**Hand-over after the customer visit: hospital guide and reception robot**

The customer is a small maker of service robots that sells through dealers. Its hospitals want a wheeled kiosk shaped like a nurse, with a touchscreen in its hands and a head that turns and nods. It answers questions, registers patients, takes payment and leads people through outpatient halls. They expect 100 a year. The maker can't keep hardened mould tools, and two fitters do all the assembly.

**Size and running**
- 1.4 to 1.8 m tall; turns within a 720 mm circle; 65 kg at most.
- At least 1 m/s on clear floor.
- 5 hours per charge at an average 90 W, from a 25.6 V supply.
- Climbs, and holds without power on, a 1 in 12 ramp. Crosses 8 mm sills and 30 mm lift gaps.
- One porter can wheel it away with the battery flat.

**People**
- If it touches a shin while creeping, it stops within 25 mm. It never drives off a stair.
- A bystander can stop wheels and head at once.
- Visitors lean: 200 N down on the screen, and 200 N down or sideways on either hand.
- Knees and hands put 100 N on the body below the waist and on the payment keys.
- Payment keys no higher than 1,050 mm, for seated users.
- The head turns 50 degrees each way, and looks 45 degrees up and 15 down.

**Fits with**
- An 18.5 inch touch monitor with a VESA 100 mount.
- ID-1 bank cards and 58 mm receipt paper.
- The dealers' dock: two sprung contacts, 132 and 152 mm above the floor, 5 A.

**Care**
- Indoors, wiped daily with disinfectant.
- Staff change paper and dealers change fuses without taking the body apart. The public must not get in.

# The design

**From the hall floor to the base**

1. **Work from the worst pushes.** At the 65 kg limit, a 1 in 12 ramp pulls back with 638/12 = 53 N, or 2.3 N m on each of two 170 mm wheels. A sideways 200 N on a hand acts 311 mm from the shoulder joint: 62 N m. These two loads size the drive and the arms.

2. **Drive in the middle.** Two driven wheels on the centreline, 460 apart, turn the robot inside its own 646 mm circle. Driven wheels 200 behind the centre would let the front rim sweep 323 + 200 = 523, a circle of 1,046. Four 75 mm castors stand at the corners. Each hangs from a bridge over a 128 mm well, so the steel chassis plate lies only 32 above the floor, with the battery on it.

3. **Spring the driven wheels, not the castors.** With six fixed wheels, a dip could leave a tyre hanging. Sprung castors would tilt the lidar: 5 mm over their 396 mm base is 63 mm at 5 m. So each hub motor sits in a milled slider on two ground posts, with 10 mm of travel each way. Two springs of 35 N and about 40 N of wheel and slider put 110 N on each tyre.

4. **Hub motors with brakes.** They give 5 N m rated against 2.3 needed, and 135 rpm is 1.2 m/s. At a grip of 0.6 the tyres push 132 N. A spring-applied brake of 4 N m holds each wheel without power, and a latching red lever in a pocket at each side, behind a cover with two screws, frees it.

**Touching people and edges**

5. **A floating rim.** Two bumper halves on rubber bobbins slide in 23 mm before they meet the chassis. Switches trip at 2. From 0.2 m/s, 20 ms of delay takes 4 mm and the brakes (94 N on 57 kg) take 12; with the wheels' inertia that is about 17. The bumper stands only 11 proud of the cover, and 9 of the lever covers, so near anything it sees the robot slows to 0.1 m/s and stops in about 5.

6. **See the floor before using it.** Eight infrared sensors look down near the castors. Full speed is allowed only while the lidar and a floor camera show 1.2 m of clear floor. Down the ramp, brakes alone need about 0.9 m. Without that view the robot creeps: at 0.2 m/s, or at 0.1 where the inertial sensor shows a fall steeper than 1 in 30. Door jambs known from its map and beside its path don't slow it to 0.1, so that it can meet a sill at about 0.4 m/s. Stopped against one, it backs off 0.3 m and takes a run.

7. **Skids at the rim.** Eight acetal skids, 11 above the floor, move the tipping line out from the castors to about 285 straight ahead and 254 toward a corner.

**A figure that people lean on**

8. **A steel frame carries; the shells only clothe it.** Load-bearing shells would put every lean through glued seams. Four 25 x 1.5 square posts stand on a foot plate, bolted through both decks. The screen's VESA bracket is welded to the front posts.

9. **A steel tube in each arm.** At 20 x 2 mm it sees 62,000/464 = 134 MPa, against 235 yield. A 16 x 1.5 tube would see 273 and bend. It runs from a bolted flange through the elbow into the palm.

10. **Vacuum-formed ABS for the large skins.** One-sided tools suit 100 sets a year; hand-laid glass fibre would fill the fitters' days. Skirt front, skirt back and door share one tool, and the torso halves another. This asks for draft, parting at the widest line, and bonded ribs for the screws.

11. **Sintered nylon where a mould can't pull.** Console, hands, face frame and slot panel have hollows, grooves and bosses that face several ways. The console's keys slope 19 degrees at waist height.

**A head that nods, with cables through its neck**

12. **Pan.** The stepper gives 0.28 N m at 1 A; 20 to 100 teeth make 1.4, rated 1 after losses. Head and yoke, 2 kg at a radius of 80, need 2 x 0.08² x 5.2 = 0.07 to reach 60 degrees a second in 0.2 s. The gear also leaves the spindle hollow, with a 17 mm bore. Two 6805 bearings, 65 apart, carry it.

13. **Tilt.** Allowing 1.5 kg at 65 above the axis, the head asks 1.5 x 9.81 x 0.065 x sin 55 = 0.78 N m. The servo's 0.6 alone is too little; 24 to 60 teeth make 1.5, rated 1.2 after losses. Two flanged bearings carry the cradle.

**Power, stop and wiring**

14. **One pack, two stop relays.** A 25.6 V, 20 Ah pack holds 512 Wh. Each contact of the stop button feeds one of two relays in series, so either cuts wheels and neck, and the brakes close.

15. **Leads follow the frame.** Power climbs one rear post and most signals the other. Sleeves guard them across the lidar's gap. A 230 mm loop crosses the tilt axis, and a 330 mm loop follows the printer's sled.

**Making**
- Laser-cut and bent steel: chassis, bridges, brackets and bars, painted. Frame posts are sawn.
- Laser-cut aluminium: decks and shelves. Milled: sliders.
- Turned: guide posts, pillars, spindle, housing, bushes, skids. Hobbed: gears.
- Printed in PETG or ABS: body and arm ribs, and shoulder blocks. Sintered in PA12: items of decision 11, lever pockets and their covers, collar, head rib and door fittings.
- Bought: hub motors, castors, battery, driver, lidar, computers, monitor, printer, readers, stepper, servo, bearings.

**Assembly and service**
1. Weld and coat the chassis and frame.
2. Fit castors, skids and most bumper switches. Put each slider on its posts, then screw the posts down.
3. Add driver, sensors, pillars, both decks and the frame.
4. Slide in the battery; close the bumper, base cover and lever pockets.
5. Fit shelves, arms and neck, then front shells, console, hands, screen and head.
6. Slide in the printer; close the back.

For paper, unlock the rear door, undo one thumb screw, lift the printer's sled, move it 40 sideways and draw it back 195. Fuses lie behind the door's foot.

**Check against the brief**
- Height and turning circle: met, 1,600 and 646.
- Mass: 57 kg estimated without the feet, which leaves 8 for them; weigh the first one complete.
- Speed: met, 1.2 m/s.
- Running time: 512/90 = 5.7 h on the pack's rating; to be tested, also with an aged pack.
- Ramp: met by torque and brake; grip on a wet ramp to be tested.
- Sill of 8: to be tested, rolling at about 0.4 m/s. From rest the front castors ask about 170 N and the tyres give 132, so it can't start against one. Stopped there, it backs off and takes a run, as decision 6 sets out.
- Lift gap of 30: about 93 N; to be tested, also that the stair sensors let it pass.
- Wheeling away flat: both lever covers unscrewed, both levers lifted, and the feet too, which must rise by hand without power, but only with the door's key; push to be tested.
- Touch stop: about 19 mm on the level and 11 down the ramp, including the switch; to be tested. From 0.2 m/s the ramp would take about 33: 2 for the switch, 4 for the delay and 27 for the brakes. So there it creeps at 0.1 m/s: 2 for the switch, 2 for the delay and 27/4 = 7 for the brakes make 11. On 1 in 30, where 0.2 m/s is still allowed, the slope takes 19 of the brakes' 94 N: 6 + 13 x 94/75 = 22. Stairs: to be tested on dark floors.
- Stop button: relays drop within 20 ms by design; to be tested, also whether the head then sinks, since its tilt has no brake.
- Screen, 200 N down: met for the bracket, whose two 120 x 3 flanges see under 10 MPa against 235 even from a lean at one corner. That the monitor's own pan and glass bear it isn't shown; its maker must confirm the load. The plastic rim is only taped to the monitor and screwed to the screen's back; a lean on it is to be tested.
- Hand, 200 N down: met, 200 x 0.206 = 41 N m at the elbow, or 89 MPa against 235. Sideways: the arm holds, but the standing robot **misses**. It tips at roughly 130 N, since 200 N at 1,012 high is 202 N m and the base resists about 130. Feet must come down outside the bumper whenever it stands, with the tipping line beyond 202/559 = 0.36 m all round; reach, mass and trip risk have to be worked out.
- A level push of some 75 to 90 N at 1.5 m overturns it. The full 720 circle would add only about 14 N. The feet raise that to at least 202/1.5 = 135 N; driving, it must stop and lower them once anyone is within arm's reach; whether lidar and sonars see those who follow behind it soon enough, and whether it can still lead people through a busy hall, are to be tested.
- 100 N below the waist: 85 N m at most against about 110 toward a castor, so it rocks but stands. Bonded ribs and keys: to be tested.
- Key height: met, about 920.
- Head: met, 65 each way, 55 up, 20 down.
- Monitor, cards, paper: met by their standard sizes: VESA holes 100 apart, a card slot of 55 x 1.5 for 54 x 0.8, and a printer slot of 60 for 58.
- Dock: contact heights met, 132 and 152. The 5 A run through a 7.5 A fuse, two diodes and AWG18 leads; how warm these and the contacts get is to be measured. The contacts lie about 10 behind the bumper's face, so whether the dock's springs reach them is to be tested.
- Disinfectant: paint, bare acrylic hood and polycarbonate visor to be tested.
- Two fitters, 100 a year: the hours per robot have yet to be worked out, from the first one built.
- Paper and fuses: met, behind a key lock. The main switch is still within anyone's reach: a key switch must take the rocker's place. Lifted on a ramp, the brake levers let it roll away, so a screwed cover closes each lever pocket; porters need a 2.5 mm hex key for its two screws.

**Trade-offs I accept**
- Changing the battery means removing the rear cover, half the bumper, one bobbin and two switches.
- Spacers and sleeves shadow the lidar to the rear, so it backs at 0.1 m/s.

To the buyer: the model that follows doesn't have the feet or the key switch yet. It can't go among the public before they are in, and the tests listed above are passed.

design.py (build123d, millimetres) builds the pieces and their assembly, and ends with product, the parts list, where each made piece names the folder of its shop programs. Its other words: bodies: what moves as one, the first standing still; joins: how the copies of a body hold; joints: a tree, each at 0 in the pose drawn; holds_by: the pair that keeps a setting, or hand, or load; flexible: thin and springy; stops: copies that meet at the end of a range; couples: gears, screws, belts and cables; rolls: how it runs on the floor; springs: their two ends; order: each copy with the way it comes from, and how far; show: about six seconds of the product at work; along: threaded on before the wire is fixed; carries: the load of its use; yearly: how many are made in a year; spec: the ratings, loads, sizes and flows of such a product; turn: leaves its place by turning; drives: what moves each axis; harnesses: wires and cables with their ends, holds and runs, cut to length. Part 1 of 5:

FILE: design.py
"""Hospital guide robot: a wheeled kiosk in a nurse's shape, with a touchscreen in its hands and a head that pans and tilts."""

import math
from bisect import bisect
from functools import cache
from itertools import accumulate

from build123d import *


CUT, KEEP = Mode.SUBTRACT, Mode.INTERSECT
X, Y, Z = Vector(1, 0, 0), Vector(0, 1, 0), Vector(0, 0, 1)
SIDES, HANDED = (1, -1), ("left", "right")  # the robot's left is +x
CLEAR = {3: 3.4, 4: 4.5, 5: 5.5, 6: 6.6, 8: 9}  # ISO 273 clearance holes
CLINCH_HOLE = {3: 4.2, 4: 5.4}
PILOT = 2.3  # for 2.9 tapping screws
BOND = 0.1  # glue line

# Skirt and torso: height, half width, half depth, fullness of the section
BODY = (
    (190, 293, 273, 2.1), (320, 286, 263, 2.1), (440, 270, 239, 2.15), (560, 247, 203, 2.3), (645, 229, 174, 2.5),
    (735, 203, 145, 2.7), (795, 182, 131, 2.7), (845, 165, 122, 2.7), (896, 151, 113, 2.7), (958, 144, 107, 2.7),
    (1030, 147, 107, 2.7), (1100, 158, 110, 2.7), (1175, 173, 111, 2.7), (1235, 181, 103, 2.7), (1272, 177, 90, 2.6),
    (1293, 155, 76, 2.5), (1303, 112, 62, 2.3), (1309, 68, 51, 2.1), (1317, 47, 44, 2), (1332, 41, 41, 2),
)  # the back repeats the front, and the shoulders run in to the neck
BODY_DRAFT = 2
SHELL = 3  # wall of the formed shells
HEM_Z, WAIST_Z, NECK_Z, SEAM = 202, 845, 1322, 0.8
PANEL_Z, PANEL_W, PANEL_H, PANEL_PROUD, PANEL_LAP = 732, 266, 54, 1.6, 9
RECEIPT_X, RECEIPT_W, CARD_X, CARD_W, SLOT_H = -62, 75, 62, 58, 5  # the card slot takes ISO 7810 ID-1
SLOT_RIM, SLOT_RIM_PROUD = 3, 1
CARD_THROAT, CARD_MOUTH, CARD_NOSE, PANEL_PLAY = (55.5, 2), (60, 7), 9, 0.3  # the chute narrows to its throat, before the reader's flared mouth
SONAR_D, SONAR_PITCH = 16, 24
SKIRT_SONAR_X, SKIRT_SONAR_Z, LOW_SONAR_Z = 76, 651, 364
DOOR_W, DOOR_Z, DOOR_GAP = 280, (270, 788), 2  # fuses and battery plug lie behind its foot, the printer's sled behind its head
LEDGE_HALF, LEDGE_T, LEDGE_BOND, LEDGE_REACH, HOOK_HALF, HOOK_PLAY = 120, 4, 17, (14, 8), 90, 0.6
LOCK_Z, LOCK_D, LOCK_FLATS, LOCK_L, LOCK_CAM, LOCK_HOLE = 762, 19, 16, 16, 35, (16.3, 20.2, 5)  # 19 mm cam lock in its double-D hole
CAM_T, CAM_SQUARE, CAM_THREAD = 2, 5, 7
VENT_Z, VENT_D, VENT_RINGS = 475, 6, ((0, 1), (12, 6), (24, 12), (36, 18))
STOP_Z, STOP_HOLE = 1130, 22.3  # IEC 60947-5-1 panel hole
CONSOLE_WINDOW, BRACKET_WINDOW = (164, 854, 1046), (142, 1072, 1210)  # width, from, to
ACCESS_D = 9  # over the sunk screws of the back

# Bonded ribs: from, to, half width, inner face, (x, z) of the front screws, (x, z) of the back screws
HEM_RIB = (214, 246, 85, 225, (52, 222), (52, 237))
WAIST_RIB = (807, 851, 75, 61.5, (52, 815), (52, 834))
HIP_RIB = (890, 910, 70, 61.5, None, (52, 900))
CHEST_RIB = (1224, 1244, 112, 69.5, (100, 1236), (58, 1236))

# Base
COVER_R, COVER_Z, COVER_RIM_Z, COVER_TOP, COVER_FLAT_R, COVER_DRAFT, COVER_EDGE = 312, 80, 177, 184, 258, 4, 13
COVER_NOTCHES, COVER_NOTCH_H = ((-65, 21), (-39.5, 9.5), (-27.5, 9.5), (0, 14), (27.5, 9.5), (39.5, 9.5), (65, 21)), 5  # middle and width of each, in degrees
COVER_BAYS, COVER_BAY_R = ((208, 106), (280, 152)), 12  # width and depth of the front and rear halves' openings, by which they slide off the standing robot
COVER_LAP_Z, COVER_LAP_H, COVER_LAP_HALF, COVER_LAP_T, COVER_LAP_ANGLE = 120, 40, 20, 9, 2
DIMPLE_AT, DIMPLE_D = (160, 165), (22, 40)
BUMPER_R, BUMPER_Z, BUMPER_EDGE, BUMPER_DRAFT = 323, (24, 79), 15, 3
BASE_SONAR_Z, FRONT_SONAR_ANGLES, REAR_SONAR_ANGLES = 126, (-45, 0, 45), (135, -135)  # from straight ahead
LIDAR_Y, LIDAR_D, LIDAR_H, LIDAR_WINDOW = -205, 70, 34, (120, -256)
CONTACT_Z, CONTACT_L, CONTACT_H, CONTACT_T, CONTACT_SCREW_ANGLE = (152, 132), 110, 8, 5, 6
CONTACT_BUSH_D, CONTACT_FLANGE, CONTACT_FLANGE_T = 7, 12, 2
ROCKER_Z, ROCKER_HOLE = 104, 20
POCKET_ANGLE, POCKET_Z, POCKET_WINDOW, POCKET_DEEP, POCKET_WALL, POCKET_LAP, POCKET_PLAY, POCKET_LAND = 118.5, 127, (34, 68, 4), 15, 2, 10, 1.5, 1.5  # for the brakes' levers
LEVER_COVER, LEVER_COVER_T, LEVER_SCREW_ANGLE, LEVER_BOSS = (60, 76, 8), 2.5, 4.4, (10, 11.2)  # over each pocket; its screws' bosses reach 11.2 under the skin

# Screen, in its own frame: x across, y up the glass, z out of the glass
SCREEN_AT, SCREEN_LEAN = (0, -171, 1190), 11
SCREEN_W, SCREEN_H, SCREEN_CORNER, RIM_T = 475, 315, 9, 20
GLASS_W, GLASS_H, GLASS_T, GLASS_Y = 463, 279, 3, -11
LIT_W, LIT_H, LCD_W, LCD_H, LCD_DEEP = 409.8, 230.4, 432, 256, 14  # 18.5 inch, 16:9
BEZEL_Y, CAMERA_X, CAMERA_D, MIC_PITCH, MIC_D = 142, 122, 13, 24, 4.5
VESA, VESA_Y, PAN_W, PAN_Y, PAN_DEEP = 100, -40, 300, (-102, 40), 42  # VESA MIS-D 100, M4
BULGE_W, BULGE_Y, BULGE_DRAFT = 400, (-134, 112), 40
BACK_WALL, BACK_SEAT, BACK_SEAT_D = 2.9, 2.5, 8  # its flange thins in the forming, so the screws' seats are spot-faced
CABLE_WINDOW = (76, 44)

# Console: height, half width, front
CONSOLE = ((847, 131, -193), (862, 138, -202), (878, 143, -208), (890, 144, -205), (906, 141, -185), (924, 134, -166),
           (958, 119, -143), (992, 107, -125), (1020, 103, -120), (1052, 102, -119))
CONSOLE_WALL, CONSOLE_TAPER, CONSOLE_BACK, TRAY_SEAM, GRILLE_SEAM, CONSOLE_LIP = 2, 9, -50, 878, 996, 4
DECK_AT, DECK_SLOPE, DECK_HALF, DECK_DEEP = (0, -156, 907), 19, 126, 88
NICHE_Y, NICHE_TOP, NICHE_HALF = -115, 990, 96
PIN_PAD, ID_READER, TAP_PAD = (18, 86, 72), (-66, 64, 72), (90, 42, 56)  # x, width, depth on the deck
SCANNER_AT, SCANNER_W, SCANNER_H, LIP_MIC_Z = (-88, 861), 26, 13, 868
GRILLE_W, GRILLE_H, GRILLE_Z = 148, 42, 1022
CONSOLE_SCREW_X, CONSOLE_SCREW_Z = 52, (862, 975)
FLOOR_CAMERA_AT, FLOOR_CAMERA_TILT, FLOOR_WINDOW = (92, -163, 861), 35, (26, 28, 2)  # under the tray; it sees the floor from the bumper to 1.6 m ahead of it
HOOD_AT, HOOD_SLOPE, HOOD_HALF, HOOD_DEEP, HOOD_ARCH, HOOD_WING, HOOD_ANGLE, HOOD_T, HOOD_R = (0, -116, 991), 25, 90, 72, 42, 48, 56, 3, 10
GROOVE_WALL, GROOVE_LIP = 1.5, (15, 52)  # round the hood's edge; the lip over a wing ends square, so far ahead of the hood's back at its root and at its tip

# Arms: the back and the front of each section as (ahead of the shoulder, height), and its half width
SHOULDER_AT, SHOULDER_R, ARM_TOE_IN, ARM_WALL = (232, 16, 1252), 52, 17, 2.5
ARM = ((-48, 1226, 48, 1226, 47), (-41, 1198, 41, 1198, 40), (-43, 1172, 43, 1172, 44), (-48, 1140, 47, 1143, 49),
       (-52, 1092, 48, 1112, 51), (-47, 1040, 51, 1092, 45), (-22, 1003, 58, 1081, 44), (22, 993, 68, 1075, 43),
       (70, 995, 84, 1071, 40), (108, 998, 108, 1067, 37), (124, 1003, 124, 1060, 30), (137, 1004, 137, 1058, 28), (150, 1004, 150, 1058, 28))
WRIST, WRIST_Z, SPIGOT = 144, 1031, 16
FINGERS = ((-27, 29, 6.5), (-10, 35, 7.5), (8, 39, 7.5), (26, 36, 7.5))  # across from the little finger, degrees of curl, radius
KNUCKLE, KNUCKLE_Z, FINGER_CURL_R = 197, 1012, 66
STUB_D, STUB_Y, STUB_SCREWS = 46, 25, 23
TUBE_D, TUBE_WALL, TUBE_BEND, TUBE_Z, TUBE_END = 20, 2, 40, 1020, 176  # 200 N on a hand, 62 N m, stresses it to 135 MPa
TUBE_SEAT, ARM_FLANGE_T, BEAD_ROOM, ARM_RIB = TUBE_D + 0.3, 8, (40, 4), (72, 82)

# Head: its outline from the crown round to the chin, as (half width, height)
HEAD = ((0, 1600), (40, 1597), (77, 1584), (105, 1557), (115, 1511), (111, 1437), (96, 1384), (70, 1357), (36, 1348), (0, 1347))
HEAD_SEAM_Y, VISOR_Y, HEAD_WALL, VISOR_WALL, RING_WALL, HEAD_LIP = -22, -55, 2.5, 2, 4.6, 7
FACE_DOME, SKULL_DOME = (-90, 1470, 2.45), (140, 1500, 2)  # depth, height of the pole, fullness
HEAD_RIB = (1516, 1536, 45, 80, None, (25, 1526))
RIB_SEAT, STUB_NOTCH, NOTCH_X, NOTCH_CORNER = 5, STUB_D + 2, 160, 12
LAP_T, LAP_W, SKIRT_LAP, TORSO_LAP = 12, 12, (230, 820, 0.55), (880, 1190, 0.4)  # from, to, set in by
BUMPER_BORE, BUMPER_GAP, BUMPER_EAR, BUMPER_STROKE = 610, 12, 26, 24  # a half slides in under the cover, taking the other along, until it meets the chassis' rim
RIM_EDGE, RIM_PILOT_DEEP, GRILLE_AHEAD, GRILLE_T, EAR_T = 3, 9, 10, 2.5, 2
GLASS_SEAT, LCD_WINDOW = (GLASS_W + 0.6, GLASS_H + 0.6, 3.3), (LCD_W + 4, LCD_H + 4, 5.5)
BEZEL_POCKETS, BEZEL_POCKET_H, BEZEL_POCKET_DEEP, LEAD_WAY, LEAD_WAY_DEEP = ((0, 84), (CAMERA_X, 44)), 18, 16, (12, 30), 10
ARM_HOLE, ARM_HOLE_Y = 62, -7

# Chassis and drive
CHASSIS_R, CHASSIS_Z, CHASSIS_T, CHASSIS_EDGE = BUMPER_R - SHELL - BUMPER_STROKE, 32, 4, 0.4
FLOOR = CHASSIS_Z + CHASSIS_T
DECK_Z, DECK_T, DECK_HALF_W, DECK_HALF_L, DECK_WINDOW = 163, 5, 194, 180, (70, 190, 20)
DECK_TOP = DECK_Z + DECK_T
WHEEL_D, WHEEL_W, TRACK, WHEEL_TRAVEL = 170, 45, 460, 10
AXLE_D, AXLE_FLATS, AXLE_END, BRAKE_D, BRAKE_AT = 16, 14, 161, 72, (23, 45)
RELEASE_AT, RELEASE_T, RELEASE_D, RELEASE_W, RELEASE_REACH, RELEASE_SCREWS = 30, 4, 56, 14, 66, ((46, 0, 0), (59, 0, 0))  # the brake's cam ring and its stub
LEVER_T, LEVER_ROOT, LEVER_REACH, LEVER_TIP, LEVER_RISE, LEVER_THROW = 3, 39, 155, 10, 13, 9  # down it brakes; lifted into its detent, the wheel is free
GUIDE_X, GUIDE_Y, GUIDE_D, GUIDE_PLAY, GUIDE_THREAD, TOMMY_D, TOMMY_Z = 181, 40, 12, 0.01, 15, 4, 134  # ground to g6
GUIDE_GROOVE, GUIDE_CLIP_T = 11.5, 1  # DIN 471
SLIDER_W, SLIDER_L, SLIDER_Z, SLIDER_H, CAP_T, CAP_SCREWS = 34, 112, 50, 41.5, 8, (9, 17)
STOP_RING_BORE, STOP_RING_T = 11.5, SLIDER_Z - WHEEL_TRAVEL - FLOOR
SLIDER_CORNER, CAP_THREAD, AXLE_SLOT, AXLE_SEAT = 8, 13, AXLE_D + 0.1, (WHEEL_D - AXLE_FLATS) / 2 - SLIDER_Z
BUSH_D, BUSH_L, BUSH_SEAT, BUSH_LIP, BUSH_LIP_BORE = 21, 57, 21.04, 2, 14  # LM12LUU ball bush
SPRING_D, SPRING_WIRE, SPRING_COILS, SPRING_FREE = 27, 2, 4, 72
SEAT_Z, SEAT_D, SEAT_T, SLEEVE_D = 150, 29, 4, 21.5
SPRING_L, SLEEVE_L = SEAT_Z - SLIDER_Z - SLIDER_H, SEAT_Z - SLIDER_Z - BUSH_LIP - BUSH_L - WHEEL_TRAVEL
CASTOR_AT, CASTOR_D, CASTOR_W, CASTOR_H, CASTOR_TRAIL, CASTOR_PLATE, CASTOR_HOLES = (152, 198), 75, 25, 100, 24, 60, 48
CASTOR_R, CASTOR_ANGLE, CASTOR_WELL = math.hypot(*CASTOR_AT), math.degrees(math.atan2(*CASTOR_AT)), 128
BRIDGE_T, BRIDGE_W, BRIDGE_SPAN, BRIDGE_LEG = 3, 68, 130, 48
SKID_ANGLES, SKID_D, SKID_Z, SKID_EDGE, SKID_SINK = (13.5, 74, 106, 166.5), 24, 11, 3, (10, 9)  # on each side; they pass a 10 sill and the foot of a 1 in 12 ramp
SKID_R = CHASSIS_R - SKID_D / 2
BATTERY, BATTERY_Y = (140, 244.4, 122.4), 60
BATTERY_PAD, BATTERY_PADS, BATTERY_PAD_T = 24, (52, 80), 5
TRAY_T, TRAY_RIM, TRAY_PLAY, TRAY_STOP, TRAY_TONGUE, TRAY_SCREWS = 1.2, 22, 0.4, 60, (26, 26), (52, 138)
PILLAR_D, PILLAR_THREAD, OUTER_PILLARS, FRAME_BOLTS, SPACER_D = 16, 20, (168, 85), 90, 20
POWER_RISER, DOCK_RISER, SIGNAL_RISER, LIDAR_RISER, RISER_HOLE = (-120, 130), (120, 130), (38, -138), (0, -130), 25
RISERS = (POWER_RISER, DOCK_RISER, SIGNAL_RISER)
BOBBIN_ANGLES, BOBBIN_R, BOBBIN_D, BOBBIN_H, BOBBIN_THREAD = (-62, 0, 62), 284, 20, BUMPER_Z[1] - SHELL - FLOOR, 10
SWITCH_SPREAD, SWITCH_R, SWITCH_T, SWITCH_HOLES, SWITCH_SETTING = 30, 283, 10.3, (22.2, 10.3), 4  # V3 microswitches, one each side of each castor, set in slots to trip at 2
STAIR_SPREAD, STAIR_R, STAIR_HOLES, STAIR_WINDOW = 17, 284, 37, (26, 12, 2)  # they look down through the chassis, inside the rim that ends the bumper's stroke
DRIVER_Y, DRIVER_SIZE, DRIVER_HOLES = -146, (150, 97, 31), (71, 30)
BOARD_T, BOARD_CORNER, BOARD_INSET, BOARD_SPAN, STANDOFF_L = 1.6, 2, 4.5, 120, 12
POWER_BOARD_SIZE, CONTROL_BOARD_SIZE, NECK_BOARD_SIZE = (190, 90), (110, 70), (100, 70)
POWER_BOARD_Y = 160

# Frame
HEM_DECK_Z, HEM_DECK_T, HEM_DECK_R, HEM_DECK_CORNER, KEY_HOLE = 206, 3, 282, 164, 14
RISER_BORE, RISER_L, RISER_D, RISER_SPIGOT, RISER_BODY, GROMMET = 21, 50, 28, RISER_HOLE - 0.3, HEM_DECK_Z - DECK_TOP - 0.2, (20, 15)
FOOT_Z, FOOT_T, FOOT_HALF, FOOT_WINDOW = HEM_DECK_Z + HEM_DECK_T, 4, 105, (110, 150)
POST, POST_WALL, POST_CORNER, POST_X, POST_Y = 25, 1.5, 2.5, 80, 45
POST_Z, PLATE_Z, PLATE_T, PLATE_HALF = FOOT_Z + FOOT_T, 1216, 4, 152
PLATE_TOP = PLATE_Z + PLATE_T
RAIL_T, RAIL_L, RAIL_SCREWS, TIE_Z = 4, 2 * POST_X - POST, (50, 43), (560, 940)
BAR_T, BAR_H = 4, 20
BAR_FACE = POST_Y + POST / 2 + BAR_T
GUSSET_L, GUSSET_H, GUSSET_TOE, GUSSET_TOP, GUSSET_HOLE = 62, 38, 24, 6, 10
SHELF_T, SHELF_W, SHELF_Z = 2, 130, (430, 690, 1015)
FAN, FAN_T, FAN_HOLES, FAN_Y = 80, 25, 71.5, 182
BRACKET_T, BRACKET_H = 3, 120
CABLE_BAR_Y, CABLE_BAR_Z, TIE_SLOT, TIE_SLOT_X, BAR_TIE_X, MOUNT_W, MOUNT_H = POST_Y - POST / 2 - BAR_T, 1095, (4, 8, 1), 7, 28, 19, 4.6
CONTROL_BOARD_AT = (172, -70)
SLED_T, SLED_TAIL_X, SLED_TAIL_W, SLED_END, SLED_GRIP, SLED_SCREW_Y, SLED_PEG_HOLE = 3, -32, 24, 100, 24, 80, 6
SLED_PULL, SLED_TIE_Y, SLED_STOP, SERVICE_LOOP = (40, 195), 59, (-36, 46, 9), 330  # the stop lip's middle, width and leg; the leads' loop is as long as the way right out of the door

# Bought units: sizes, pitches of their holes or half pitches of their M3 feet, places
CONVERTER_SIZE, CONVERTER_HOLES, CONVERTER_AT = (74, 74, 32), 86, (-185, 10)
REGULATOR_SIZE, REGULATOR_HOLES, REGULATOR_AT = (60, 58, 24), 70, (-195, 105)
HOST_SIZE, NAVIGATOR_SIZE, COMPUTER_FEET, HOST_Y, NAVIGATOR_Y = (120, 108, 48), (100, 90, 36), (37.5, 37.5), 108, -100
UNIT_FRONT, UNIT_DEEP, UNIT_FEET = -124, 62, (28, 22)
PRINTER_SIZE, ROLL_LID, CARD_READER_SIZE = (84, UNIT_DEEP, 42), 54, (72, UNIT_DEEP, 52)
HUB_SIZE, HUB_FEET, HUB_X = (42, 72, 24), (12, 24), 45
AMPLIFIER_SIZE, AMPLIFIER_FEET, AMPLIFIER_Y = (64, 30, 16), (25, 9), 72
LIDAR_FEET, FOOT_THREAD, VESA_THREAD = (20, 20), 6, 8
SONAR_DEEP, ROCKER_DEEP, STOP_DEEP, SCANNER_DEEP, SPEAKER_DEEP, MODULE_DEEP, DECK_UNIT_DEEP, DECK_STUD = 19, 18, 47, 12, 20, 4, 13, 8

# Neck
BEARING, BEARING_RACE, BEARING_SEAT, SPINDLE_D = (25, 37, 7), 28.8, 36.98, 25.01  # 6805: the lower one is pressed into N7, the upper one onto k5
SLIP_SEAT, SPINDLE_SLIP, SPINDLE_RELIEF = 37.02, 24.98, 24.6  # their other rings slide, in H7 and on g6
HOUSING_D, HOUSING_H, HOUSING_FLANGE, HOUSING_FLANGE_T, HOUSING_SCREWS, HOUSING_PILOT = 44, 68, 66, 5, 19.5, 42
SPINDLE_BORE, SPINDLE_COLLAR, SPINDLE_FLANGE, SPINDLE_TOP, SPINDLE_SCREWS = 17, 28, 38, 1370, 10.5
GEAR_MODULE, GEAR_TEETH, PINION_TEETH, GEAR_W, BACKLASH = 1, 100, 20, 8, 0.1
GEAR_Z, GEAR_HUB_D, GEAR_HUB_L, PINION_HUB_D, PINION_HUB_L = 1204, 42, 10, 16, 8
GEAR_BOSS_D, GEAR_BORE, PINION_BORE, PINION_PHASE = 28.5, 25.03, 5.02, 180 / PINION_TEETH
PAN_STOP_R, PAN_STOP_ANGLE, PAN_SLOT = 38, 70, 6  # a screw in the gear's slot keeps a hand from winding up the head's cables
SET_SEAT, SET_SEAT_D, SET_TIP = 0.45, 4.2, 0.8
SPINDLE_Z, SPINDLE_END, SPINDLE_FLANGE_T, SPINDLE_THREAD = PLATE_TOP + HOUSING_H, 1189, 14, 8
CIRCLIP_T, CIRCLIP_GROOVE = 1.2, 23.9  # DIN 471
CIRCLIP_Z = GEAR_Z - GEAR_HUB_L - CIRCLIP_T
STEPPER_X = GEAR_MODULE * (GEAR_TEETH + PINION_TEETH) / 2
STEPPER, STEPPER_L, STEPPER_HOLES, STEPPER_PILOT, STEPPER_SHAFT = 42.3, 40, 31, 22, 24  # NEMA 17
HOME_X, HOME_Z, HOME_L = -43, GEAR_Z + GEAR_W + 3, 30
TILT_Z, PAN_RANGE, TILT_RANGE = 1410, (-65, 65), (-55, 20)
COLLAR_D, COLLAR_FLARE, COLLAR_T = 44, 92, 2
YOKE_T, YOKE_HALF, YOKE_W, YOKE_HOLE, TIE_BRIDGE = 3, 40, 34, 20, (3, 6)
COWL_R, COWL_W, COWL_EDGE, COWL_WEB, COWL_RISE = 71, 46, 6, 15, 8  # it fills the head's slot at every tilt; its round edges keep 2 from the slot's corners
YOKE_Z = SPINDLE_TOP + COLLAR_T
SERVO, SERVO_AXIS, SERVO_DOWN, SERVO_UP, SERVO_EARS, SERVO_HOLES = (40.4, 20), 10.1, 26.7, 10, 54.5, (49.5, 10)  # standard servo
SERVO_EAR_T, HORN_D, HORN_T, HORN_TOP, HORN_SCREWS, HORN_BOSS = 2.5, 20, 4, 17, 5, 6
TILT_TEETH, TILT_PINION_TEETH, TILT_GEAR_W = 60, 24, 6
SERVO_X, SERVO_Y = YOKE_HALF - YOKE_T - SERVO_EAR_T, GEAR_MODULE * (TILT_TEETH + TILT_PINION_TEETH) / 2
TILT_BEARING, TILT_RACE, TILT_FLANGE, TILT_SEAT = (8, 16, 5), 10.6, (18, 1.1), 15.99  # F688
CHEEK_X, TRUNNION_D, TRUNNION_PILOT, TRUNNION_SPIGOT, TRUNNION_PIN, TRUNNION_SCREWS = 45, 28, 10, 9.95, 7.98, 7.5
TRUNNION_T, TRUNNION_NECK = SERVO_X + HORN_TOP - CHEEK_X, CHEEK_X - YOKE_HALF - TILT_FLANGE[1]
TRUNNION_END, TRUNNION_TOP = -TRUNNION_NECK - TILT_BEARING[2] - 0.5, TRUNNION_T + 3
CRADLE_T, CRADLE_Y, CRADLE_SCREWS, CHEEK_W, TAIL_W, TAIL_Y = 2, -40, (94, 28), 28, 70, 70
FACE_Z, FACE_SIZE, FACE_HOLES = 1476, (165, 100, 8), (70, 30)  # 7 inch panel
FACE_BOX, FACE_BOX_Y = (70, 34, 30), 12
NAPE_L, NAPE_W, NAPE_CORNER, NAPE_TOP, THROAT_Y = 140, 50, 11, 1394, -49


# ---------------------------------------------------------------- features

def block(x0, x1, y0, y1, z0, z1, mode=Mode.ADD):
    (x0, x1), (y0, y1), (z0, z1) = sorted((x0, x1)), sorted((y0, y1)), sorted((z0, z1))
    with Locations((x0, y0, z0)):
        Box(x1 - x0, y1 - y0, z1 - z0, align=Align.MIN, mode=mode)


def rods(d, starts, way, length, mode=Mode.ADD):
    add([Solid.make_cylinder(d / 2, length, Plane(origin=Vector(p), z_dir=way)) for p in starts], mode=mode)


def bores(d, starts, way, depth):
    rods(d, starts, way, depth, CUT)


def pierce(d, places, reach=8):
    """Holes square to a wall, one at each place."""
    add([Solid.make_cylinder(d / 2, 2 * reach, Plane(p).offset(-reach)) for p in places], mode=CUT)


def pad(plane, w, h, r, amount, at=(0, 0), mode=Mode.ADD, taper=0):
    """A rounded rectangle, or a slot if r is half its height, extruded from the plane."""
    with BuildSketch(plane, mode=Mode.PRIVATE) as outline:
        with Locations(at):
            SlotOverall(w, h) if r == h / 2 else RectangleRounded(w, h, r)
    extrude(outline.sketch, amount=amount, taper=taper, mode=mode)


def funnel(plane, at, *stations):
    """A passage through rectangles, each given as (distance from the plane, size)."""
    add(Solid.make_loft([plane.offset(d) * (Location(at) * Wire.make_rect(*size)) for d, size in stations], ruled=True), mode=CUT)


def turned(*profile, mode=Mode.ADD):
    """A revolve about z of the corners (radius, z)."""
    with BuildSketch(Plane.XZ, mode=Mode.PRIVATE) as section:
        Polygon(*profile, align=None)
    revolve(section.sketch, Axis.Z, mode=mode)


def fold(at, out, width, t, r, *legs):
    """A flange of a sheet that lies on z = 0. It starts at the point at and heads out; each leg is (degrees upward, straight length)."""
    plane = Plane(origin=at, x_dir=out, z_dir=Vector(out).cross(Z))
    under, way, edges = Vector(0, 0), Vector(1, 0), [Edge.make_line((0, 0), (0, t))]
    for angle, length in legs:
        up = way.rotate(Axis.Z, 90)
        centre = under + up * (r + t if angle > 0 else -r)
        way = way.rotate(Axis.Z, angle)
        for start in (under + up * t, under):
            arc = [centre + (start - centre).rotate(Axis.Z, angle * k / 2) for k in range(3)]
            edges += [Edge.make_three_point_arc(*arc), Edge.make_line(arc[2], arc[2] + way * length)]
        under = arc[2] + way * length
    edges.append(Edge.make_line(under, under + way.rotate(Axis.Z, 90) * t))
    add(Solid.extrude(plane.offset(-width / 2) * Face(Wire(edges)), plane.z_dir * width))


def grid(x, y, z=0, about=(0, 0)):
    """The four corners of a rectangle."""
    return [Vector(about[0] + a * x, about[1] + b * y, z) for a in SIDES for b in SIDES]


def facing(point, way, x=None):
    return Location(Plane(origin=Vector(point), x_dir=x, z_dir=way))


def turn(degrees):
    return Location((0, 0, 0), (0, 0, degrees))


def spot(place, x=0, y=0, z=0):
    return (place * Location((x, y, z))).position


def heading(place, way=Z):
    return spot(place, *way) - place.position


def tan(degrees):
    return math.tan(math.radians(degrees))


# ---------------------------------------------------------------- skins

@cache
def fair(rows):
    """A natural cubic spline through the rows, as a function of 0 to 1."""
    steps = [math.dist(a[:4], b[:4]) for a, b in zip(rows, rows[1:])]
    knots = [0, *accumulate(steps)]
    rates = [[(v - u) / h for u, v in zip(a, b)] for a, b, h in zip(rows, rows[1:], steps)]
    slopes = [rates[0], *rates]
    for _ in range(40):
        inner = [[(h * (3 * p - a) + g * (3 * q - b)) / (2 * (g + h)) for p, q, a, b in zip(rates[k], rates[k + 1], slopes[k], slopes[k + 2])]
                 for k, (g, h) in enumerate(zip(steps, steps[1:]))]
        slopes = [[(3 * p - b) / 2 for p, b in zip(rates[0], slopes[1])], *inner, [(3 * p - a) / 2 for p, a in zip(rates[-1], slopes[-2])]]

    def row(v):
        k = min(max(bisect(knots, v * knots[-1]) - 1, 0), len(steps) - 1)
        t, h = (v * knots[-1] - knots[k]) / steps[k], steps[k]
        return [(1 + 2 * t) * (1 - t) ** 2 * a + t * (1 - t) ** 2 * h * p + t * t * (3 - 2 * t) * b + t * t * (t - 1) * h * q
                for a, b, p, q in zip(rows[k], rows[k + 1], slopes[k], slopes[k + 1])]
    return row


def solve(rising, value, low=0.0, high=1.0):
    for _ in range(36):
        middle = (low + high) / 2
        low, high = (middle, high) if rising(middle) < value else (low, middle)
    return low


def normal(skin, u, v, e=1e-4):
    return ((skin(u + e, v) - skin(u - e, v)) / e).cross((skin(u, v + e) - skin(u, v - e)) / e).normalized()


def hull(skin, stations, count, wall, pull=None):
    """A loft through sections that lie wall inside skin(u, v). With pull it is a half, which runs on a little past its parting."""
    wires = []
    for v in stations:
        us = [k / count for k in range(count + (pull is not None))]
        points = [skin(u, v) - normal(skin, u, v) * wall for u in us]
        if pull is not None:
            points += [points[k] + (normal(skin, us[k], v) * 0.05 - pull) * (4 + wall) for k in (-1, 0)]
        if v in (stations[0], stations[-1]):  # the two ends are flat
            square = (skin(0.3, v) - skin(0, v)).cross(skin(0.6, v) - skin(0, v)).normalized()
            level = sum(p.dot(square) for p in points) / len(points)
            points = [p + square * (level - p.dot(square)) for p in points]
        curve = Edge.make_spline(points[:len(us)], periodic=pull is None, parameters=list(range(count + 1)))
        corners = [*points[len(us) - 1:], points[0]] if pull is not None else []
        wires.append(Wire([curve, *(Edge.make_line(a, b) for a, b in zip(corners, corners[1:]))]))
    return Solid.make_loft(wires)


def full(angle, n):
    """A point of the unit superellipse of fullness n."""
    c, s = math.cos(angle), math.sin(angle)
    r = (abs(c) ** n + abs(s) ** n) ** (-1 / n)
    return r * c, r * s


def body_skin(u, v):
    z, half, deep, n = fair(BODY)(v)
    c, s = full(math.pi * u, n)
    return Vector(-(half - deep * s * tan(BODY_DRAFT)) * c, -deep * s, z)


def body_station(z):
    return solve(lambda v: fair(BODY)(v)[0], z)


def on_body(x, z, back=False):
    """The place on the skin at x and z, with its own z pointing out and its y uphill."""
    v = body_station(z)
    u = solve(lambda u: body_skin(u, v).X, x)
    out = normal(body_skin, u, v)
    return turn(180 * back) * facing(body_skin(u, v), out, Z.cross(out))


@cache
def skirt_hull(wall):
    top = body_station(WAIST_Z + 15)
    return hull(body_skin, [top * k / 15 for k in range(16)], 24, wall, -Y)


@cache
def torso_hull(wall):
    low = body_station(WAIST_Z - 12)
    return hull(body_skin, [low + (1 - low) * k / 35 for k in range(36)], 20, wall, -Y)


def arm_skin(u, v):
    top = SHOULDER_AT[2]
    cap = tuple((-r, top + h, r, top + h, r) for a in (4, 22, 45, 68, 90)
                for r, h in [(SHOULDER_R * math.sin(math.radians(a)), SHOULDER_R * math.cos(math.radians(a)))])
    back, back_z, front, front_z, half = fair(cap + ARM)(v)
    f = (1 - math.cos(math.pi * u)) / 2
    return Vector(half * math.sin(math.pi * u), -(back + (front - back) * f), back_z + (front_z - back_z) * f - top)


@cache
def arm_hull(wall):
    return hull(arm_skin, [k / 39 for k in range(40)], 10, wall, X)


@cache
def head_outline():
    points = [Vector(x, 0, z) for x, z in HEAD] + [Vector(-x, 0, z) for x, z in HEAD[-2:0:-1]]
    return cache(Edge.make_spline(points[len(HEAD) - 1:] + points[:len(HEAD) - 1], periodic=True).position_at)


@cache
def head_hull(dome, wall):
    deep, pole_z, n = dome

    def skin(u, v):
        size, rise = full(v, n) if v > 0 else (1, v)
        pole = Vector(0, 0, pole_z)
        return pole + (head_outline()(round(u * math.copysign(1, deep) % 1, 6)) - pole) * size * (1 - 0.02 * rise) + Y * (HEAD_SEAM_Y + deep * rise)
    return hull(skin, [math.radians(-4 + 92 * k / 13) for k in range(14)], 32, wall)


@cache
def console_hull(wall):
    wires = []
    for k in range(19):
        row, before, after = (fair(CONSOLE)(k / 18 + e) for e in (0, -0.01, 0.01))
        half, front = (row[i] + way * wall * math.hypot(1, (after[i] - before[i]) / (after[0] - before[0])) for i, way in ((1, -1), (2, 1)))
        back = CONSOLE_BACK + wall
        nose, tail = half + 5, half + 5 - (back - front) * tan(CONSOLE_TAPER)
        with BuildSketch(Plane.XY.offset(row[0] + wall * ((k == 0) - (k == 18))), mode=Mode.PRIVATE) as section:
            Polygon((-nose, front), (nose, front), (tail, back), (-tail, back), align=None)
            fillet(section.vertices().group_by(Axis.Y)[0], 0.3 * (CONSOLE_BACK - row[2]) - 8 - wall)
        wires.append(section.sketch.face().outer_wire())
    return Solid.make_loft(wires)


@cache
def niche(wall):
    """The hollow over the console's deck, grown by wall."""
    wires = []
    for plane, half, y0, y1 in ((Plane(DECK).offset(-wall), DECK_HALF, -DECK_DEEP / 2, DECK_DEEP / 2),
                                (Plane.XY.offset(NICHE_TOP + wall), NICHE_HALF, NICHE_Y - DECK_DEEP, NICHE_Y)):
        with BuildSketch(plane, mode=Mode.PRIVATE) as section:
            with Locations((0, (y0 + y1) / 2)):
                RectangleRounded(2 * (half + wall), y1 - y0 + 2 * wall, (30 if half == DECK_HALF else 6) + wall)
        wires.append(section.sketch.face().outer_wire())
    return Solid.make_loft(wires, ruled=True)


@cache
def cover_hull(wall, below=0):
    """The base cover as a solid, wall inside its skin."""
    low, rim = COVER_Z - below, COVER_RIM_Z - wall
    with BuildPart() as cover:
        with BuildSketch(Plane.XZ) as section:
            Polygon((0, low), (cover_radius(low) - wall, low), (cover_radius(rim) - wall, rim + wall * 0.12), (COVER_FLAT_R, COVER_TOP - wall), (0, COVER_TOP - wall), align=None)
            fillet(section.vertices().sort_by(Axis.X)[-2], COVER_EDGE - wall)
            fillet(section.vertices().group_by(Axis.Y)[-1].sort_by(Axis.X)[-1], 100 - wall)
        revolve(axis=Axis.Z)
        floor = DECK_TOP + SHELL
        flare = (DIMPLE_D[1] - DIMPLE_D[0]) / 2 / (COVER_TOP - floor)
        small = DIMPLE_D[0] / 2 + wall * (math.hypot(1, flare) - flare)
        with Locations(*grid(*DIMPLE_AT, floor - wall)):
            Cone(small, small + 20 * flare, 20, align=(Align.CENTER, Align.CENTER, Align.MIN), mode=CUT)
        rings = cover.edges().filter_by(GeomType.CIRCLE).filter_by(lambda e: 10 < e.radius < DIMPLE_D[1] and abs(e.normal().Z) > 0.9)
        fillet(rings.group_by(Axis.Z)[-1], 7 - wall)
    return cover.part


def cover_radius(z):
    return COVER_R - (z - COVER_Z) * tan(COVER_DRAFT)


def on_cover(angle, z):
    return turn(angle) * Location((0, -cover_radius(z), z), (90 - COVER_DRAFT, 0, 0))


@cache
def bumper_hull(wall, below=0):
    low, top = BUMPER_Z[0] - below, BUMPER_Z[1] - wall
    with BuildPart() as drum:
        turned((0, low), (BUMPER_R - wall + below * tan(BUMPER_DRAFT), low), (BUMPER_R - wall - (top - BUMPER_Z[0]) * tan(BUMPER_DRAFT), top), (0, top))
        fillet(drum.edges().filter_by(GeomType.CIRCLE).sort_by(Axis.Z)[-1], BUMPER_EDGE - wall)
    return drum.part


def bumper_opening():
    """The outline of the opening in the bumper's top, with an ear over each bobbin."""
    with BuildSketch(mode=Mode.PRIVATE) as opening:
        Circle(BUMPER_BORE / 2)
        with Locations(*[turn(angle + half) * Location((0, -BOBBIN_R - 20), 90) for half in (0, 180) for angle in BOBBIN_ANGLES]):
            SlotCenterToCenter(40, BUMPER_EAR, mode=CUT)
    return opening.sketch


@cache
def screen_back_hull(wall, margin=0):
    """The screen's back as a solid: a flat flange and the bulge over the monitor's pan."""
    face, inset = -RIM_T - BACK_WALL + wall, wall * tan((90 - BULGE_DRAFT) / 2)
    with BuildPart() as tray:
        pad(Plane.XY.offset(face), SCREEN_W + 2 * margin, SCREEN_H + 2 * margin, SCREEN_CORNER, 10)
        pad(Plane((0, sum(BULGE_Y) / 2, face), X, -Z), BULGE_W - 2 * inset, BULGE_Y[1] - BULGE_Y[0] - 2 * inset, 45 - inset, PAN_DEEP - RIM_T, taper=BULGE_DRAFT)
        fillet(tray.faces().sort_by(Axis.Z)[0].edges(), 10 - wall)
        fillet(tray.faces().filter_by(Plane.XY).sort_by(Axis.Z)[1].inner_wires()[0].edges(), 4 + wall)
    return tray.part


# ---------------------------------------------------------------- places

HOME, BACK = Location(), turn(180)
SCREEN = Location(SCREEN_AT, (90 - SCREEN_LEAN, 0, 0))
DECK = Location(DECK_AT, (DECK_SLOPE, 0, 0))
HOOD = Location(HOOD_AT, (HOOD_SLOPE, 0, 0))
ARMS = [Location((side * SHOULDER_AT[0], *SHOULDER_AT[1:]), (0, 0, -side * ARM_TOE_IN)) for side in SIDES]
WRIST_SCREW = Vector(0, 6 - WRIST, WRIST_Z - SHOULDER_AT[2])
TUBE_BACK = (STUB_Y - SHOULDER_AT[1]) / math.cos(math.radians(ARM_TOE_IN))
TUBE_PATH = [Vector(PLATE_HALF + 1, STUB_Y, SHOULDER_AT[2]), spot(ARMS[0], 0, TUBE_BACK), *(spot(ARMS[0], 0, y, TUBE_Z - SHOULDER_AT[2]) for y in (TUBE_BACK, -TUBE_END))]
BASE_SONARS = [on_cover(angle, BASE_SONAR_Z) for angle in FRONT_SONAR_ANGLES + REAR_SONAR_ANGLES]
SKIRT_SONARS = [on_body(side * SKIRT_SONAR_X, SKIRT_SONAR_Z) for side in SIDES]
LOW_SONAR = on_body(0, LOW_SONAR_Z)
LOCK = on_body(0, LOCK_Z, back=True)
LAP_SCREWS = [on_cover(side * (90 + COVER_LAP_ANGLE), COVER_LAP_Z) for side in SIDES]
CONTACT_R = cover_radius(sum(CONTACT_Z) / 2)
CONTACTS = [on_cover(180, z) for z in CONTACT_Z]
CONTACT_HOLES = [Location((0, 0, -CONTACT_R), (0, side * CONTACT_SCREW_ANGLE, 0)) * Location((0, 0, CONTACT_R)) for side in SIDES]
CONTACT_SCREWS = [place * hole for place in CONTACTS for hole in CONTACT_HOLES]
CONTACT_RING = (0, 0, -SHELL - BOND - CONTACT_FLANGE_T)
ROCKER = on_cover(180, ROCKER_Z)
POCKETS = [on_cover(side * POCKET_ANGLE, POCKET_Z) for side in SIDES]
LEVER_SCREWS = [on_cover(side * (POCKET_ANGLE + way * LEVER_SCREW_ANGLE), POCKET_Z) for side in SIDES for way in SIDES]  # two on the left, two on the right
STOP_BUTTON = on_body(0, STOP_Z, back=True)
SPEAKER = facing((0, -108, GRILLE_Z), -Y, X)
SCANNER = facing((SCANNER_AT[0], -186, SCANNER_AT[1]), -Y, X)
LIP_MICS = facing((0, -194, LIP_MIC_Z), -Y, X)
FLOOR_CAMERA = Location(FLOOR_CAMERA_AT, (180 - FLOOR_CAMERA_TILT, 0, 0))
SPEAKER_EARS, SCANNER_EARS, MIC_EARS = 69, 18, 36
CONSOLE_SCREWS = [place * Location((side * x, 0, -EAR_T)) for place, x in ((SPEAKER, SPEAKER_EARS), (SCANNER, SCANNER_EARS), (LIP_MICS, MIC_EARS), (FLOOR_CAMERA, SCANNER_EARS))
                  for side in SIDES]
CONSOLE_MOUNTS = [Vector(side * CONSOLE_SCREW_X, -BAR_FACE, z) for side in SIDES for z in CONSOLE_SCREW_Z]
FLIP = Location((0, 0, 0), (180, 0, 0))

CHASSIS = Location((0, 0, CHASSIS_Z))
CORNERS = (180 - CASTOR_ANGLE, CASTOR_ANGLE, CASTOR_ANGLE - 180, -CASTOR_ANGLE)  # left rear, left front, right rear, right front
BRIDGES = [turn(angle) * Location((0, -CASTOR_R, CASTOR_H)) for angle in CORNERS]
CASTORS = [Location(p, (0, 0, -90)) for p in grid(*CASTOR_AT, CASTOR_H)]
SKIDS = [turn(side * angle) * Location((0, -SKID_R, SKID_Z)) for side in SIDES for angle in SKID_ANGLES]
GUIDES = grid(GUIDE_X, GUIDE_Y, FLOOR)
SLIDERS = [half * Location((GUIDE_X, 0, SLIDER_Z)) for half in (HOME, BACK)]
AXLE_CAPS = [half * Location((GUIDE_X, 0, (WHEEL_D + AXLE_FLATS) / 2)) for half in (HOME, BACK)]
WHEELS = [half * facing((TRACK / 2, 0, WHEEL_D / 2), X, Y) for half in (HOME, BACK)]
RELEASES = [facing((side * (TRACK / 2 + RELEASE_AT), 0, WHEEL_D / 2), X * side, Y.rotate(Axis.X, LEVER_RISE)) for side in SIDES]
PILLARS = grid(FRAME_BOLTS, FRAME_BOLTS, FLOOR) + grid(*OUTER_PILLARS, FLOOR)
BOBBINS = [turn(angle + half) * Location((0, -BOBBIN_R, FLOOR)) for half in (0, 180) for angle in BOBBIN_ANGLES]
SWITCHES = [turn(angle + side * SWITCH_SPREAD) * Location((0, -SWITCH_R, FLOOR + SWITCH_T / 2), (0, 90 + 90 * side, 0)) for angle in CORNERS for side in SIDES]  # levers toward the castor
SWITCH_SCREWS = [(side * SWITCH_HOLES[0] / 2, side * SWITCH_HOLES[1] / 2, 0) for side in SIDES]
SWITCH_SEATS = [facing(spot(place, *p), Z, heading(place, Y)) for place in SWITCHES for p in SWITCH_SCREWS]
STAIR_SENSORS = [turn(angle + side * STAIR_SPREAD) * Location((0, -STAIR_R, FLOOR)) for angle in CORNERS for side in SIDES]  # at any angle, an edge is seen 50 or more before a wheel meets it
STAIR_SCREWS = [(side * STAIR_HOLES / 2, 0, 0) for side in SIDES]
TRAY = Location((0, BATTERY_Y, FLOOR))
PACK = TRAY * Location((0, 0, TRAY_T))
DRIVER = Location((0, DRIVER_Y, FLOOR))
LIDAR = Location((0, LIDAR_Y, DECK_TOP))
POWER_BOARD = Location((0, POWER_BOARD_Y, HEM_DECK_Z + STANDOFF_L))
CONTROL_BOARD = Location((*CONTROL_BOARD_AT, HEM_DECK_Z + STANDOFF_L))
NECK_BOARD = Location((0, 0, SHELF_Z[2] + STANDOFF_L))
CONVERTER = Location((*CONVERTER_AT, FOOT_Z))
REGULATOR = Location((*REGULATOR_AT, FOOT_Z), -90)
CONVERTER_SCREWS = [place * Location((0, side * holes / 2)) for place, holes in ((CONVERTER, CONVERTER_HOLES), (REGULATOR, REGULATOR_HOLES)) for side in SIDES]
HOST, NAVIGATOR = (Location((0, y, SHELF_Z[0] + SHELF_T)) for y in (HOST_Y, NAVIGATOR_Y))
SLED, CARD_READER = (Location((x, UNIT_FRONT + UNIT_DEEP / 2, SHELF_Z[1] + SHELF_T)) for x in (RECEIPT_X, CARD_X))
PRINTER, SLED_OUT = SLED * Location((0, 0, SLED_T)), SLED * Location(SLED_PULL)
SLED_SCREW = Location((SLED_TAIL_X, SLED_SCREW_Y, SHELF_Z[1]))
HUB = Location((HUB_X, 0, SHELF_Z[1] + SHELF_T))
AMPLIFIER = Location((0, AMPLIFIER_Y, SHELF_Z[2] + SHELF_T))
SHELF_UNITS = (((HOST, COMPUTER_FEET), (NAVIGATOR, COMPUTER_FEET)), ((CARD_READER, UNIT_FEET), (HUB, HUB_FEET)), ((AMPLIFIER, AMPLIFIER_FEET),))
FAN_PLACE = facing((0, FAN_Y, VENT_Z), Y, X)
BRACKET = SCREEN * Location((0, VESA_Y, -PAN_DEEP - BACK_WALL - BRACKET_T))
BEZEL_MICS, CAMERA = (SCREEN * Location((x, BEZEL_Y, BEZEL_POCKET_DEEP - RIM_T)) for x in (0, CAMERA_X))
PIN_PAD_PLACE, ID_READER_PLACE = (DECK * Location((unit[0], 0)) for unit in (PIN_PAD, ID_READER))
STUBS = [facing((side * PLATE_HALF, STUB_Y, SHOULDER_AT[2]), X * -side, Y) for side in SIDES]
GUSSETS = [facing((side * (PLATE_HALF - PLATE_T), STUB_Y + edge * (STUB_D - PLATE_T) / 2 - side * PLATE_T / 2, PLATE_TOP), Y * side, X * -side) for side in SIDES for edge in SIDES]
PAN_MOTOR = Location((STEPPER_X, 0, PLATE_TOP)) * FLIP
PAN_BEARINGS = [Location((0, 0, z)) for z in (PLATE_Z, PLATE_TOP + HOUSING_H - BEARING[2])]
TILT_SERVO = facing((SERVO_X, SERVO_Y, TILT_Z), X, Z)
TILT_BEARINGS = [facing((side * YOKE_HALF, 0, TILT_Z), X * side, Y) * Location((0, 0, TILT_FLANGE[1] - TILT_BEARING[2])) for side in SIDES]
TRUNNIONS = [facing((side * CHEEK_X, 0, TILT_Z), X * side, Y) for side in SIDES]
TILT_GEAR, TILT_PINION = TRUNNIONS[0] * Location((0, 0, TRUNNION_T)), TILT_SERVO * turn(180 / TILT_PINION_TEETH)
SERVO_SCREWS = grid(SERVO_HOLES[0] / 2, SERVO_HOLES[1] / 2, 0, (SERVO[0] / 2 - SERVO_AXIS, 0))
CRADLE = facing((0, CRADLE_Y + CRADLE_T, FACE_Z), -Y, X)
FACE = facing((0, CRADLE_Y, FACE_Z), -Y, X)


def each(places, points, lift=0):
    """Each point on each place, raised along the place's own z."""
    return [place * Location(Vector(p) + Z * lift) for place in places for p in points]


def plan(places):
    return [(p.position.X, p.position.Y, 0) for p in places]


def board_holes(size):
    x, y = size[0] / 2 - BOARD_INSET, size[1] / 2 - BOARD_INSET
    return grid(x, y) + [Vector(0, side * y, 0) for side in SIDES if size[0] > BOARD_SPAN]


def feet(shelf):
    return [foot for place, half in SHELF_UNITS[shelf] for foot in each([place], grid(*half), -SHELF_T)]


# ---------------------------------------------------------------- shells

def rib_screws(rib, back, y=0):
    x, z = rib[5 if back else 4]
    return [Vector(side * x, y, z) for side in SIDES]

@cache
def cover_half():
    with BuildPart() as half:
        add(cover_hull(0))
        add(cover_hull(SHELL, 1), mode=CUT)
        block(-400, 400, -400, -SEAM / 4, 0, HEM_Z, KEEP)
        with BuildSketch(Plane.XY.offset(COVER_Z)):
            for middle, wide in COVER_NOTCHES:
                with BuildLine(mode=Mode.PRIVATE):
                    arc = CenterArc((0, 0), COVER_R - SHELL / 2, middle - wide / 2 - 90, wide)
                SlotArc(arc, 2 * SHELL)
        extrude(amount=COVER_NOTCH_H, dir=Z, mode=CUT)
        bores(CLEAR[4], grid(*DIMPLE_AT, DECK_TOP), Z, SHELL)
    return half.part


def sonar_holes(angles):
    return each([on_cover(angle, BASE_SONAR_Z) for angle in angles], [(0, side * SONAR_PITCH / 2, 0) for side in SIDES])


def make_base_cover():
    with BuildPart() as cover:
        add(cover_half())
        pad(Plane.XY.offset(DECK_TOP), LIDAR_WINDOW[0], -2 * LIDAR_WINDOW[1], 20, 30, mode=CUT)
        pad(Plane.XY.offset(DECK_TOP), COVER_BAYS[0][0], 2 * COVER_BAYS[0][1], COVER_BAY_R, 30, mode=CUT)
        pierce(SONAR_D, sonar_holes(FRONT_SONAR_ANGLES))
    return cover.part


def rear_cover_holes():
    """Each size of hole in the rear half's wall, and its places on the piece."""
    sets = ((SONAR_D, sonar_holes(REAR_SONAR_ANGLES)), (CONTACT_BUSH_D + 0.2, CONTACT_SCREWS), (ROCKER_HOLE, [ROCKER]), (CLEAR[4], LAP_SCREWS + LEVER_SCREWS))
    return [(d, [BACK * place for place in places]) for d, places in sets]


def make_rear_base_cover():  # drawn facing forward, as it lies on the same tool
    with BuildPart() as cover:
        add(cover_half())
        pad(Plane.XY.offset(DECK_TOP), COVER_BAYS[1][0], 2 * COVER_BAYS[1][1], COVER_BAY_R, 30, mode=CUT)
        for d, places in rear_cover_holes():
            pierce(d, places)
        for place in POCKETS:
            pad(Plane(BACK * place).offset(1), *POCKET_WINDOW, -2 * SHELL, mode=CUT)
    return cover.part


@cache
def make_left_lever_pocket():  # bonded behind the cover's window: a finger reaches the lever, and not the wheel
    skin, (wide, high, r), wall = Plane(POCKETS[0]), POCKET_WINDOW, POCKET_WALL
    lever = spot(RELEASES[0], z=RELEASE_T).X
    with BuildPart() as slot:
        pad(skin, 3 * wide, high - 1, r, -2 * POCKET_DEEP)
        block(lever - POCKET_PLAY, lever + LEVER_T + POCKET_PLAY, 0, COVER_R, COVER_Z, COVER_TOP, KEEP)
    with BuildPart() as pocket:
        pad(skin, wide + 2 * wall, high + 2 * wall, r + wall, -POCKET_DEEP - wall)
        pad(skin, wide + 2 * POCKET_LAP, high + 3 * wall, r, -2 * SHELL - 1)
        for place in LEVER_SCREWS[:2]:  # bosses for the lever cover's inserts
            rods(LEVER_BOSS[0], [place.position], -heading(place), LEVER_BOSS[1])
        turned((0, COVER_Z), *[(cover_radius(z) - SHELL - BOND, z) for z in (COVER_Z, COVER_RIM_Z)], (0, COVER_RIM_Z), mode=KEEP)
        pad(skin, wide, high, r, -POCKET_DEEP, mode=CUT)
        pierce(5, LEVER_SCREWS[:2], 15)
        add(slot.part, mode=CUT)
        mouth = section(slot.part, skin.offset(-POCKET_DEEP - wall + POCKET_LAND), mode=Mode.PRIVATE)
        extrude(mouth, amount=wall, dir=-skin.z_dir, mode=CUT)  # the slot crosses the floor at a slant, and ends on a square land
    return pocket.part


def make_right_lever_pocket():
    return mirrored(make_left_lever_pocket())


def make_lever_cover():  # drawn facing forward; screwed over a pocket at either side, it keeps the public off the brake's lever
    inner, outer = BOND / 2, BOND / 2 + LEVER_COVER_T
    with BuildPart() as cover:
        pad(Plane(on_cover(0, POCKET_Z)).offset(-5), *LEVER_COVER, 15)
        turned(*[(cover_radius(z) + proud, z) for proud, z in ((inner, COVER_Z), (inner, COVER_RIM_Z), (outer, COVER_RIM_Z), (outer, COVER_Z))], mode=KEEP)
        pierce(CLEAR[4], [on_cover(side * LEVER_SCREW_ANGLE, POCKET_Z) for side in SIDES])
    return cover.part


def make_cover_lap():  # bonded into the front half at each side; its two holes make it fit either side
    with BuildPart() as lap:
        block(0, COVER_R, -COVER_LAP_HALF, COVER_LAP_HALF, COVER_LAP_Z - COVER_LAP_H / 2, COVER_LAP_Z + COVER_LAP_H / 2)
        turned(*[(cover_radius(z) - SHELL - inset, z) for inset, z in ((BOND, COVER_Z), (BOND, COVER_RIM_Z), (COVER_LAP_T, COVER_RIM_Z), (COVER_LAP_T, COVER_Z))], mode=KEEP)
        pierce(5, [on_cover(90 + side * COVER_LAP_ANGLE, COVER_LAP_Z) for side in SIDES], 15)
    return lap.part


def make_bumper_half():
    with BuildPart() as bumper:
        add(bumper_hull(0))
        add(bumper_hull(SHELL, 1), mode=CUT)
        extrude(bumper_opening(), amount=COVER_Z, dir=Z, mode=CUT)
        bores(CLEAR[6], plan(BOBBINS), Z, COVER_Z)
        block(-BUMPER_R, BUMPER_R, -BUMPER_R - 1, -BUMPER_GAP / 2, 0, COVER_Z, KEEP)
    return bumper.part


@cache
def skirt_half():
    with BuildPart() as half:
        add(skirt_hull(0))
        block(-400, 400, -400, -SEAM / 4, HEM_Z, WAIST_Z, KEEP)
        add(skirt_hull(SHELL), mode=CUT)
    return half.part


def make_skirt_front():
    with BuildPart() as skirt:
        add(skirt_half())
        high = PANEL_H - 2 * PANEL_LAP
        pad(Plane.XZ, PANEL_W - 2 * PANEL_LAP, high, high / 2, 300, (0, PANEL_Z), CUT)
        pierce(SONAR_D, [LOW_SONAR, *(p * Location((0, side * SONAR_PITCH / 2)) for p in SKIRT_SONARS for side in SIDES)])
    return skirt.part


def make_skirt_back():  # drawn facing forward, as it lies on the same tool
    with BuildPart() as skirt:
        add(skirt_half())
        pad(Plane.XZ, DOOR_W + 2 * DOOR_GAP, DOOR_Z[1] - DOOR_Z[0] + 2 * DOOR_GAP, 3.5, 300, (0, sum(DOOR_Z) / 2), CUT)
        bores(ACCESS_D, rib_screws(HEM_RIB, True) + rib_screws(WAIST_RIB, True), -Y, 300)
    return skirt.part


def vent_holes():
    return [Vector(r, 0, 0).rotate(Axis.Y, 360 * k / count) + Z * VENT_Z for r, count in VENT_RINGS for k in range(count)]


def make_service_door():
    with BuildPart() as door:
        add(skirt_half())
        block(-DOOR_W / 2, DOOR_W / 2, -400, 0, *DOOR_Z, KEEP)
        pad(Plane.XZ, *LOCK_HOLE, 300, (0, LOCK_Z), CUT)
        bores(VENT_D, vent_holes(), -Y, 300)
    return door.part


def lining(half, low, high, outer, inner, mode=Mode.ADD):
    """A strip that follows the skirt, between two depths under its skin."""
    add((skirt_hull(outer) & Solid.make_box(2 * half, 400, high - low, Plane((-half, -400, low)))) - skirt_hull(inner), mode=mode)


def make_lower_door_ledge():  # bonded behind the door's opening
    with BuildPart() as ledge:
        lining(LEDGE_HALF, DOOR_Z[0] - LEDGE_BOND, DOOR_Z[0] + LEDGE_REACH[0], SHELL, SHELL + LEDGE_T)
    return ledge.part


def make_upper_door_ledge():  # with a pad for the lock's cam
    with BuildPart() as ledge:
        lining(LEDGE_HALF, DOOR_Z[1] - LEDGE_REACH[1], DOOR_Z[1] + LEDGE_BOND, SHELL, SHELL + LEDGE_T)
        pad(Plane(on_body(0, LOCK_Z)).offset(-LOCK_L), 24, 16, 3, LOCK_L - SHELL - 2, (0, LOCK_CAM - 3))
    return ledge.part


def make_door_hook():  # bonded to the door, it sits astride the lower ledge: unlocked, the door tips out and lifts off
    top, back = DOOR_Z[0] + LEDGE_REACH[0], SHELL + LEDGE_T + HOOK_PLAY
    with BuildPart() as hook:
        lining(HOOK_HALF, top - 10, top + 20, SHELL + BOND, back + 3)
        lining(HOOK_HALF + 5, top - 11, top, 0, back, CUT)
    return hook.part
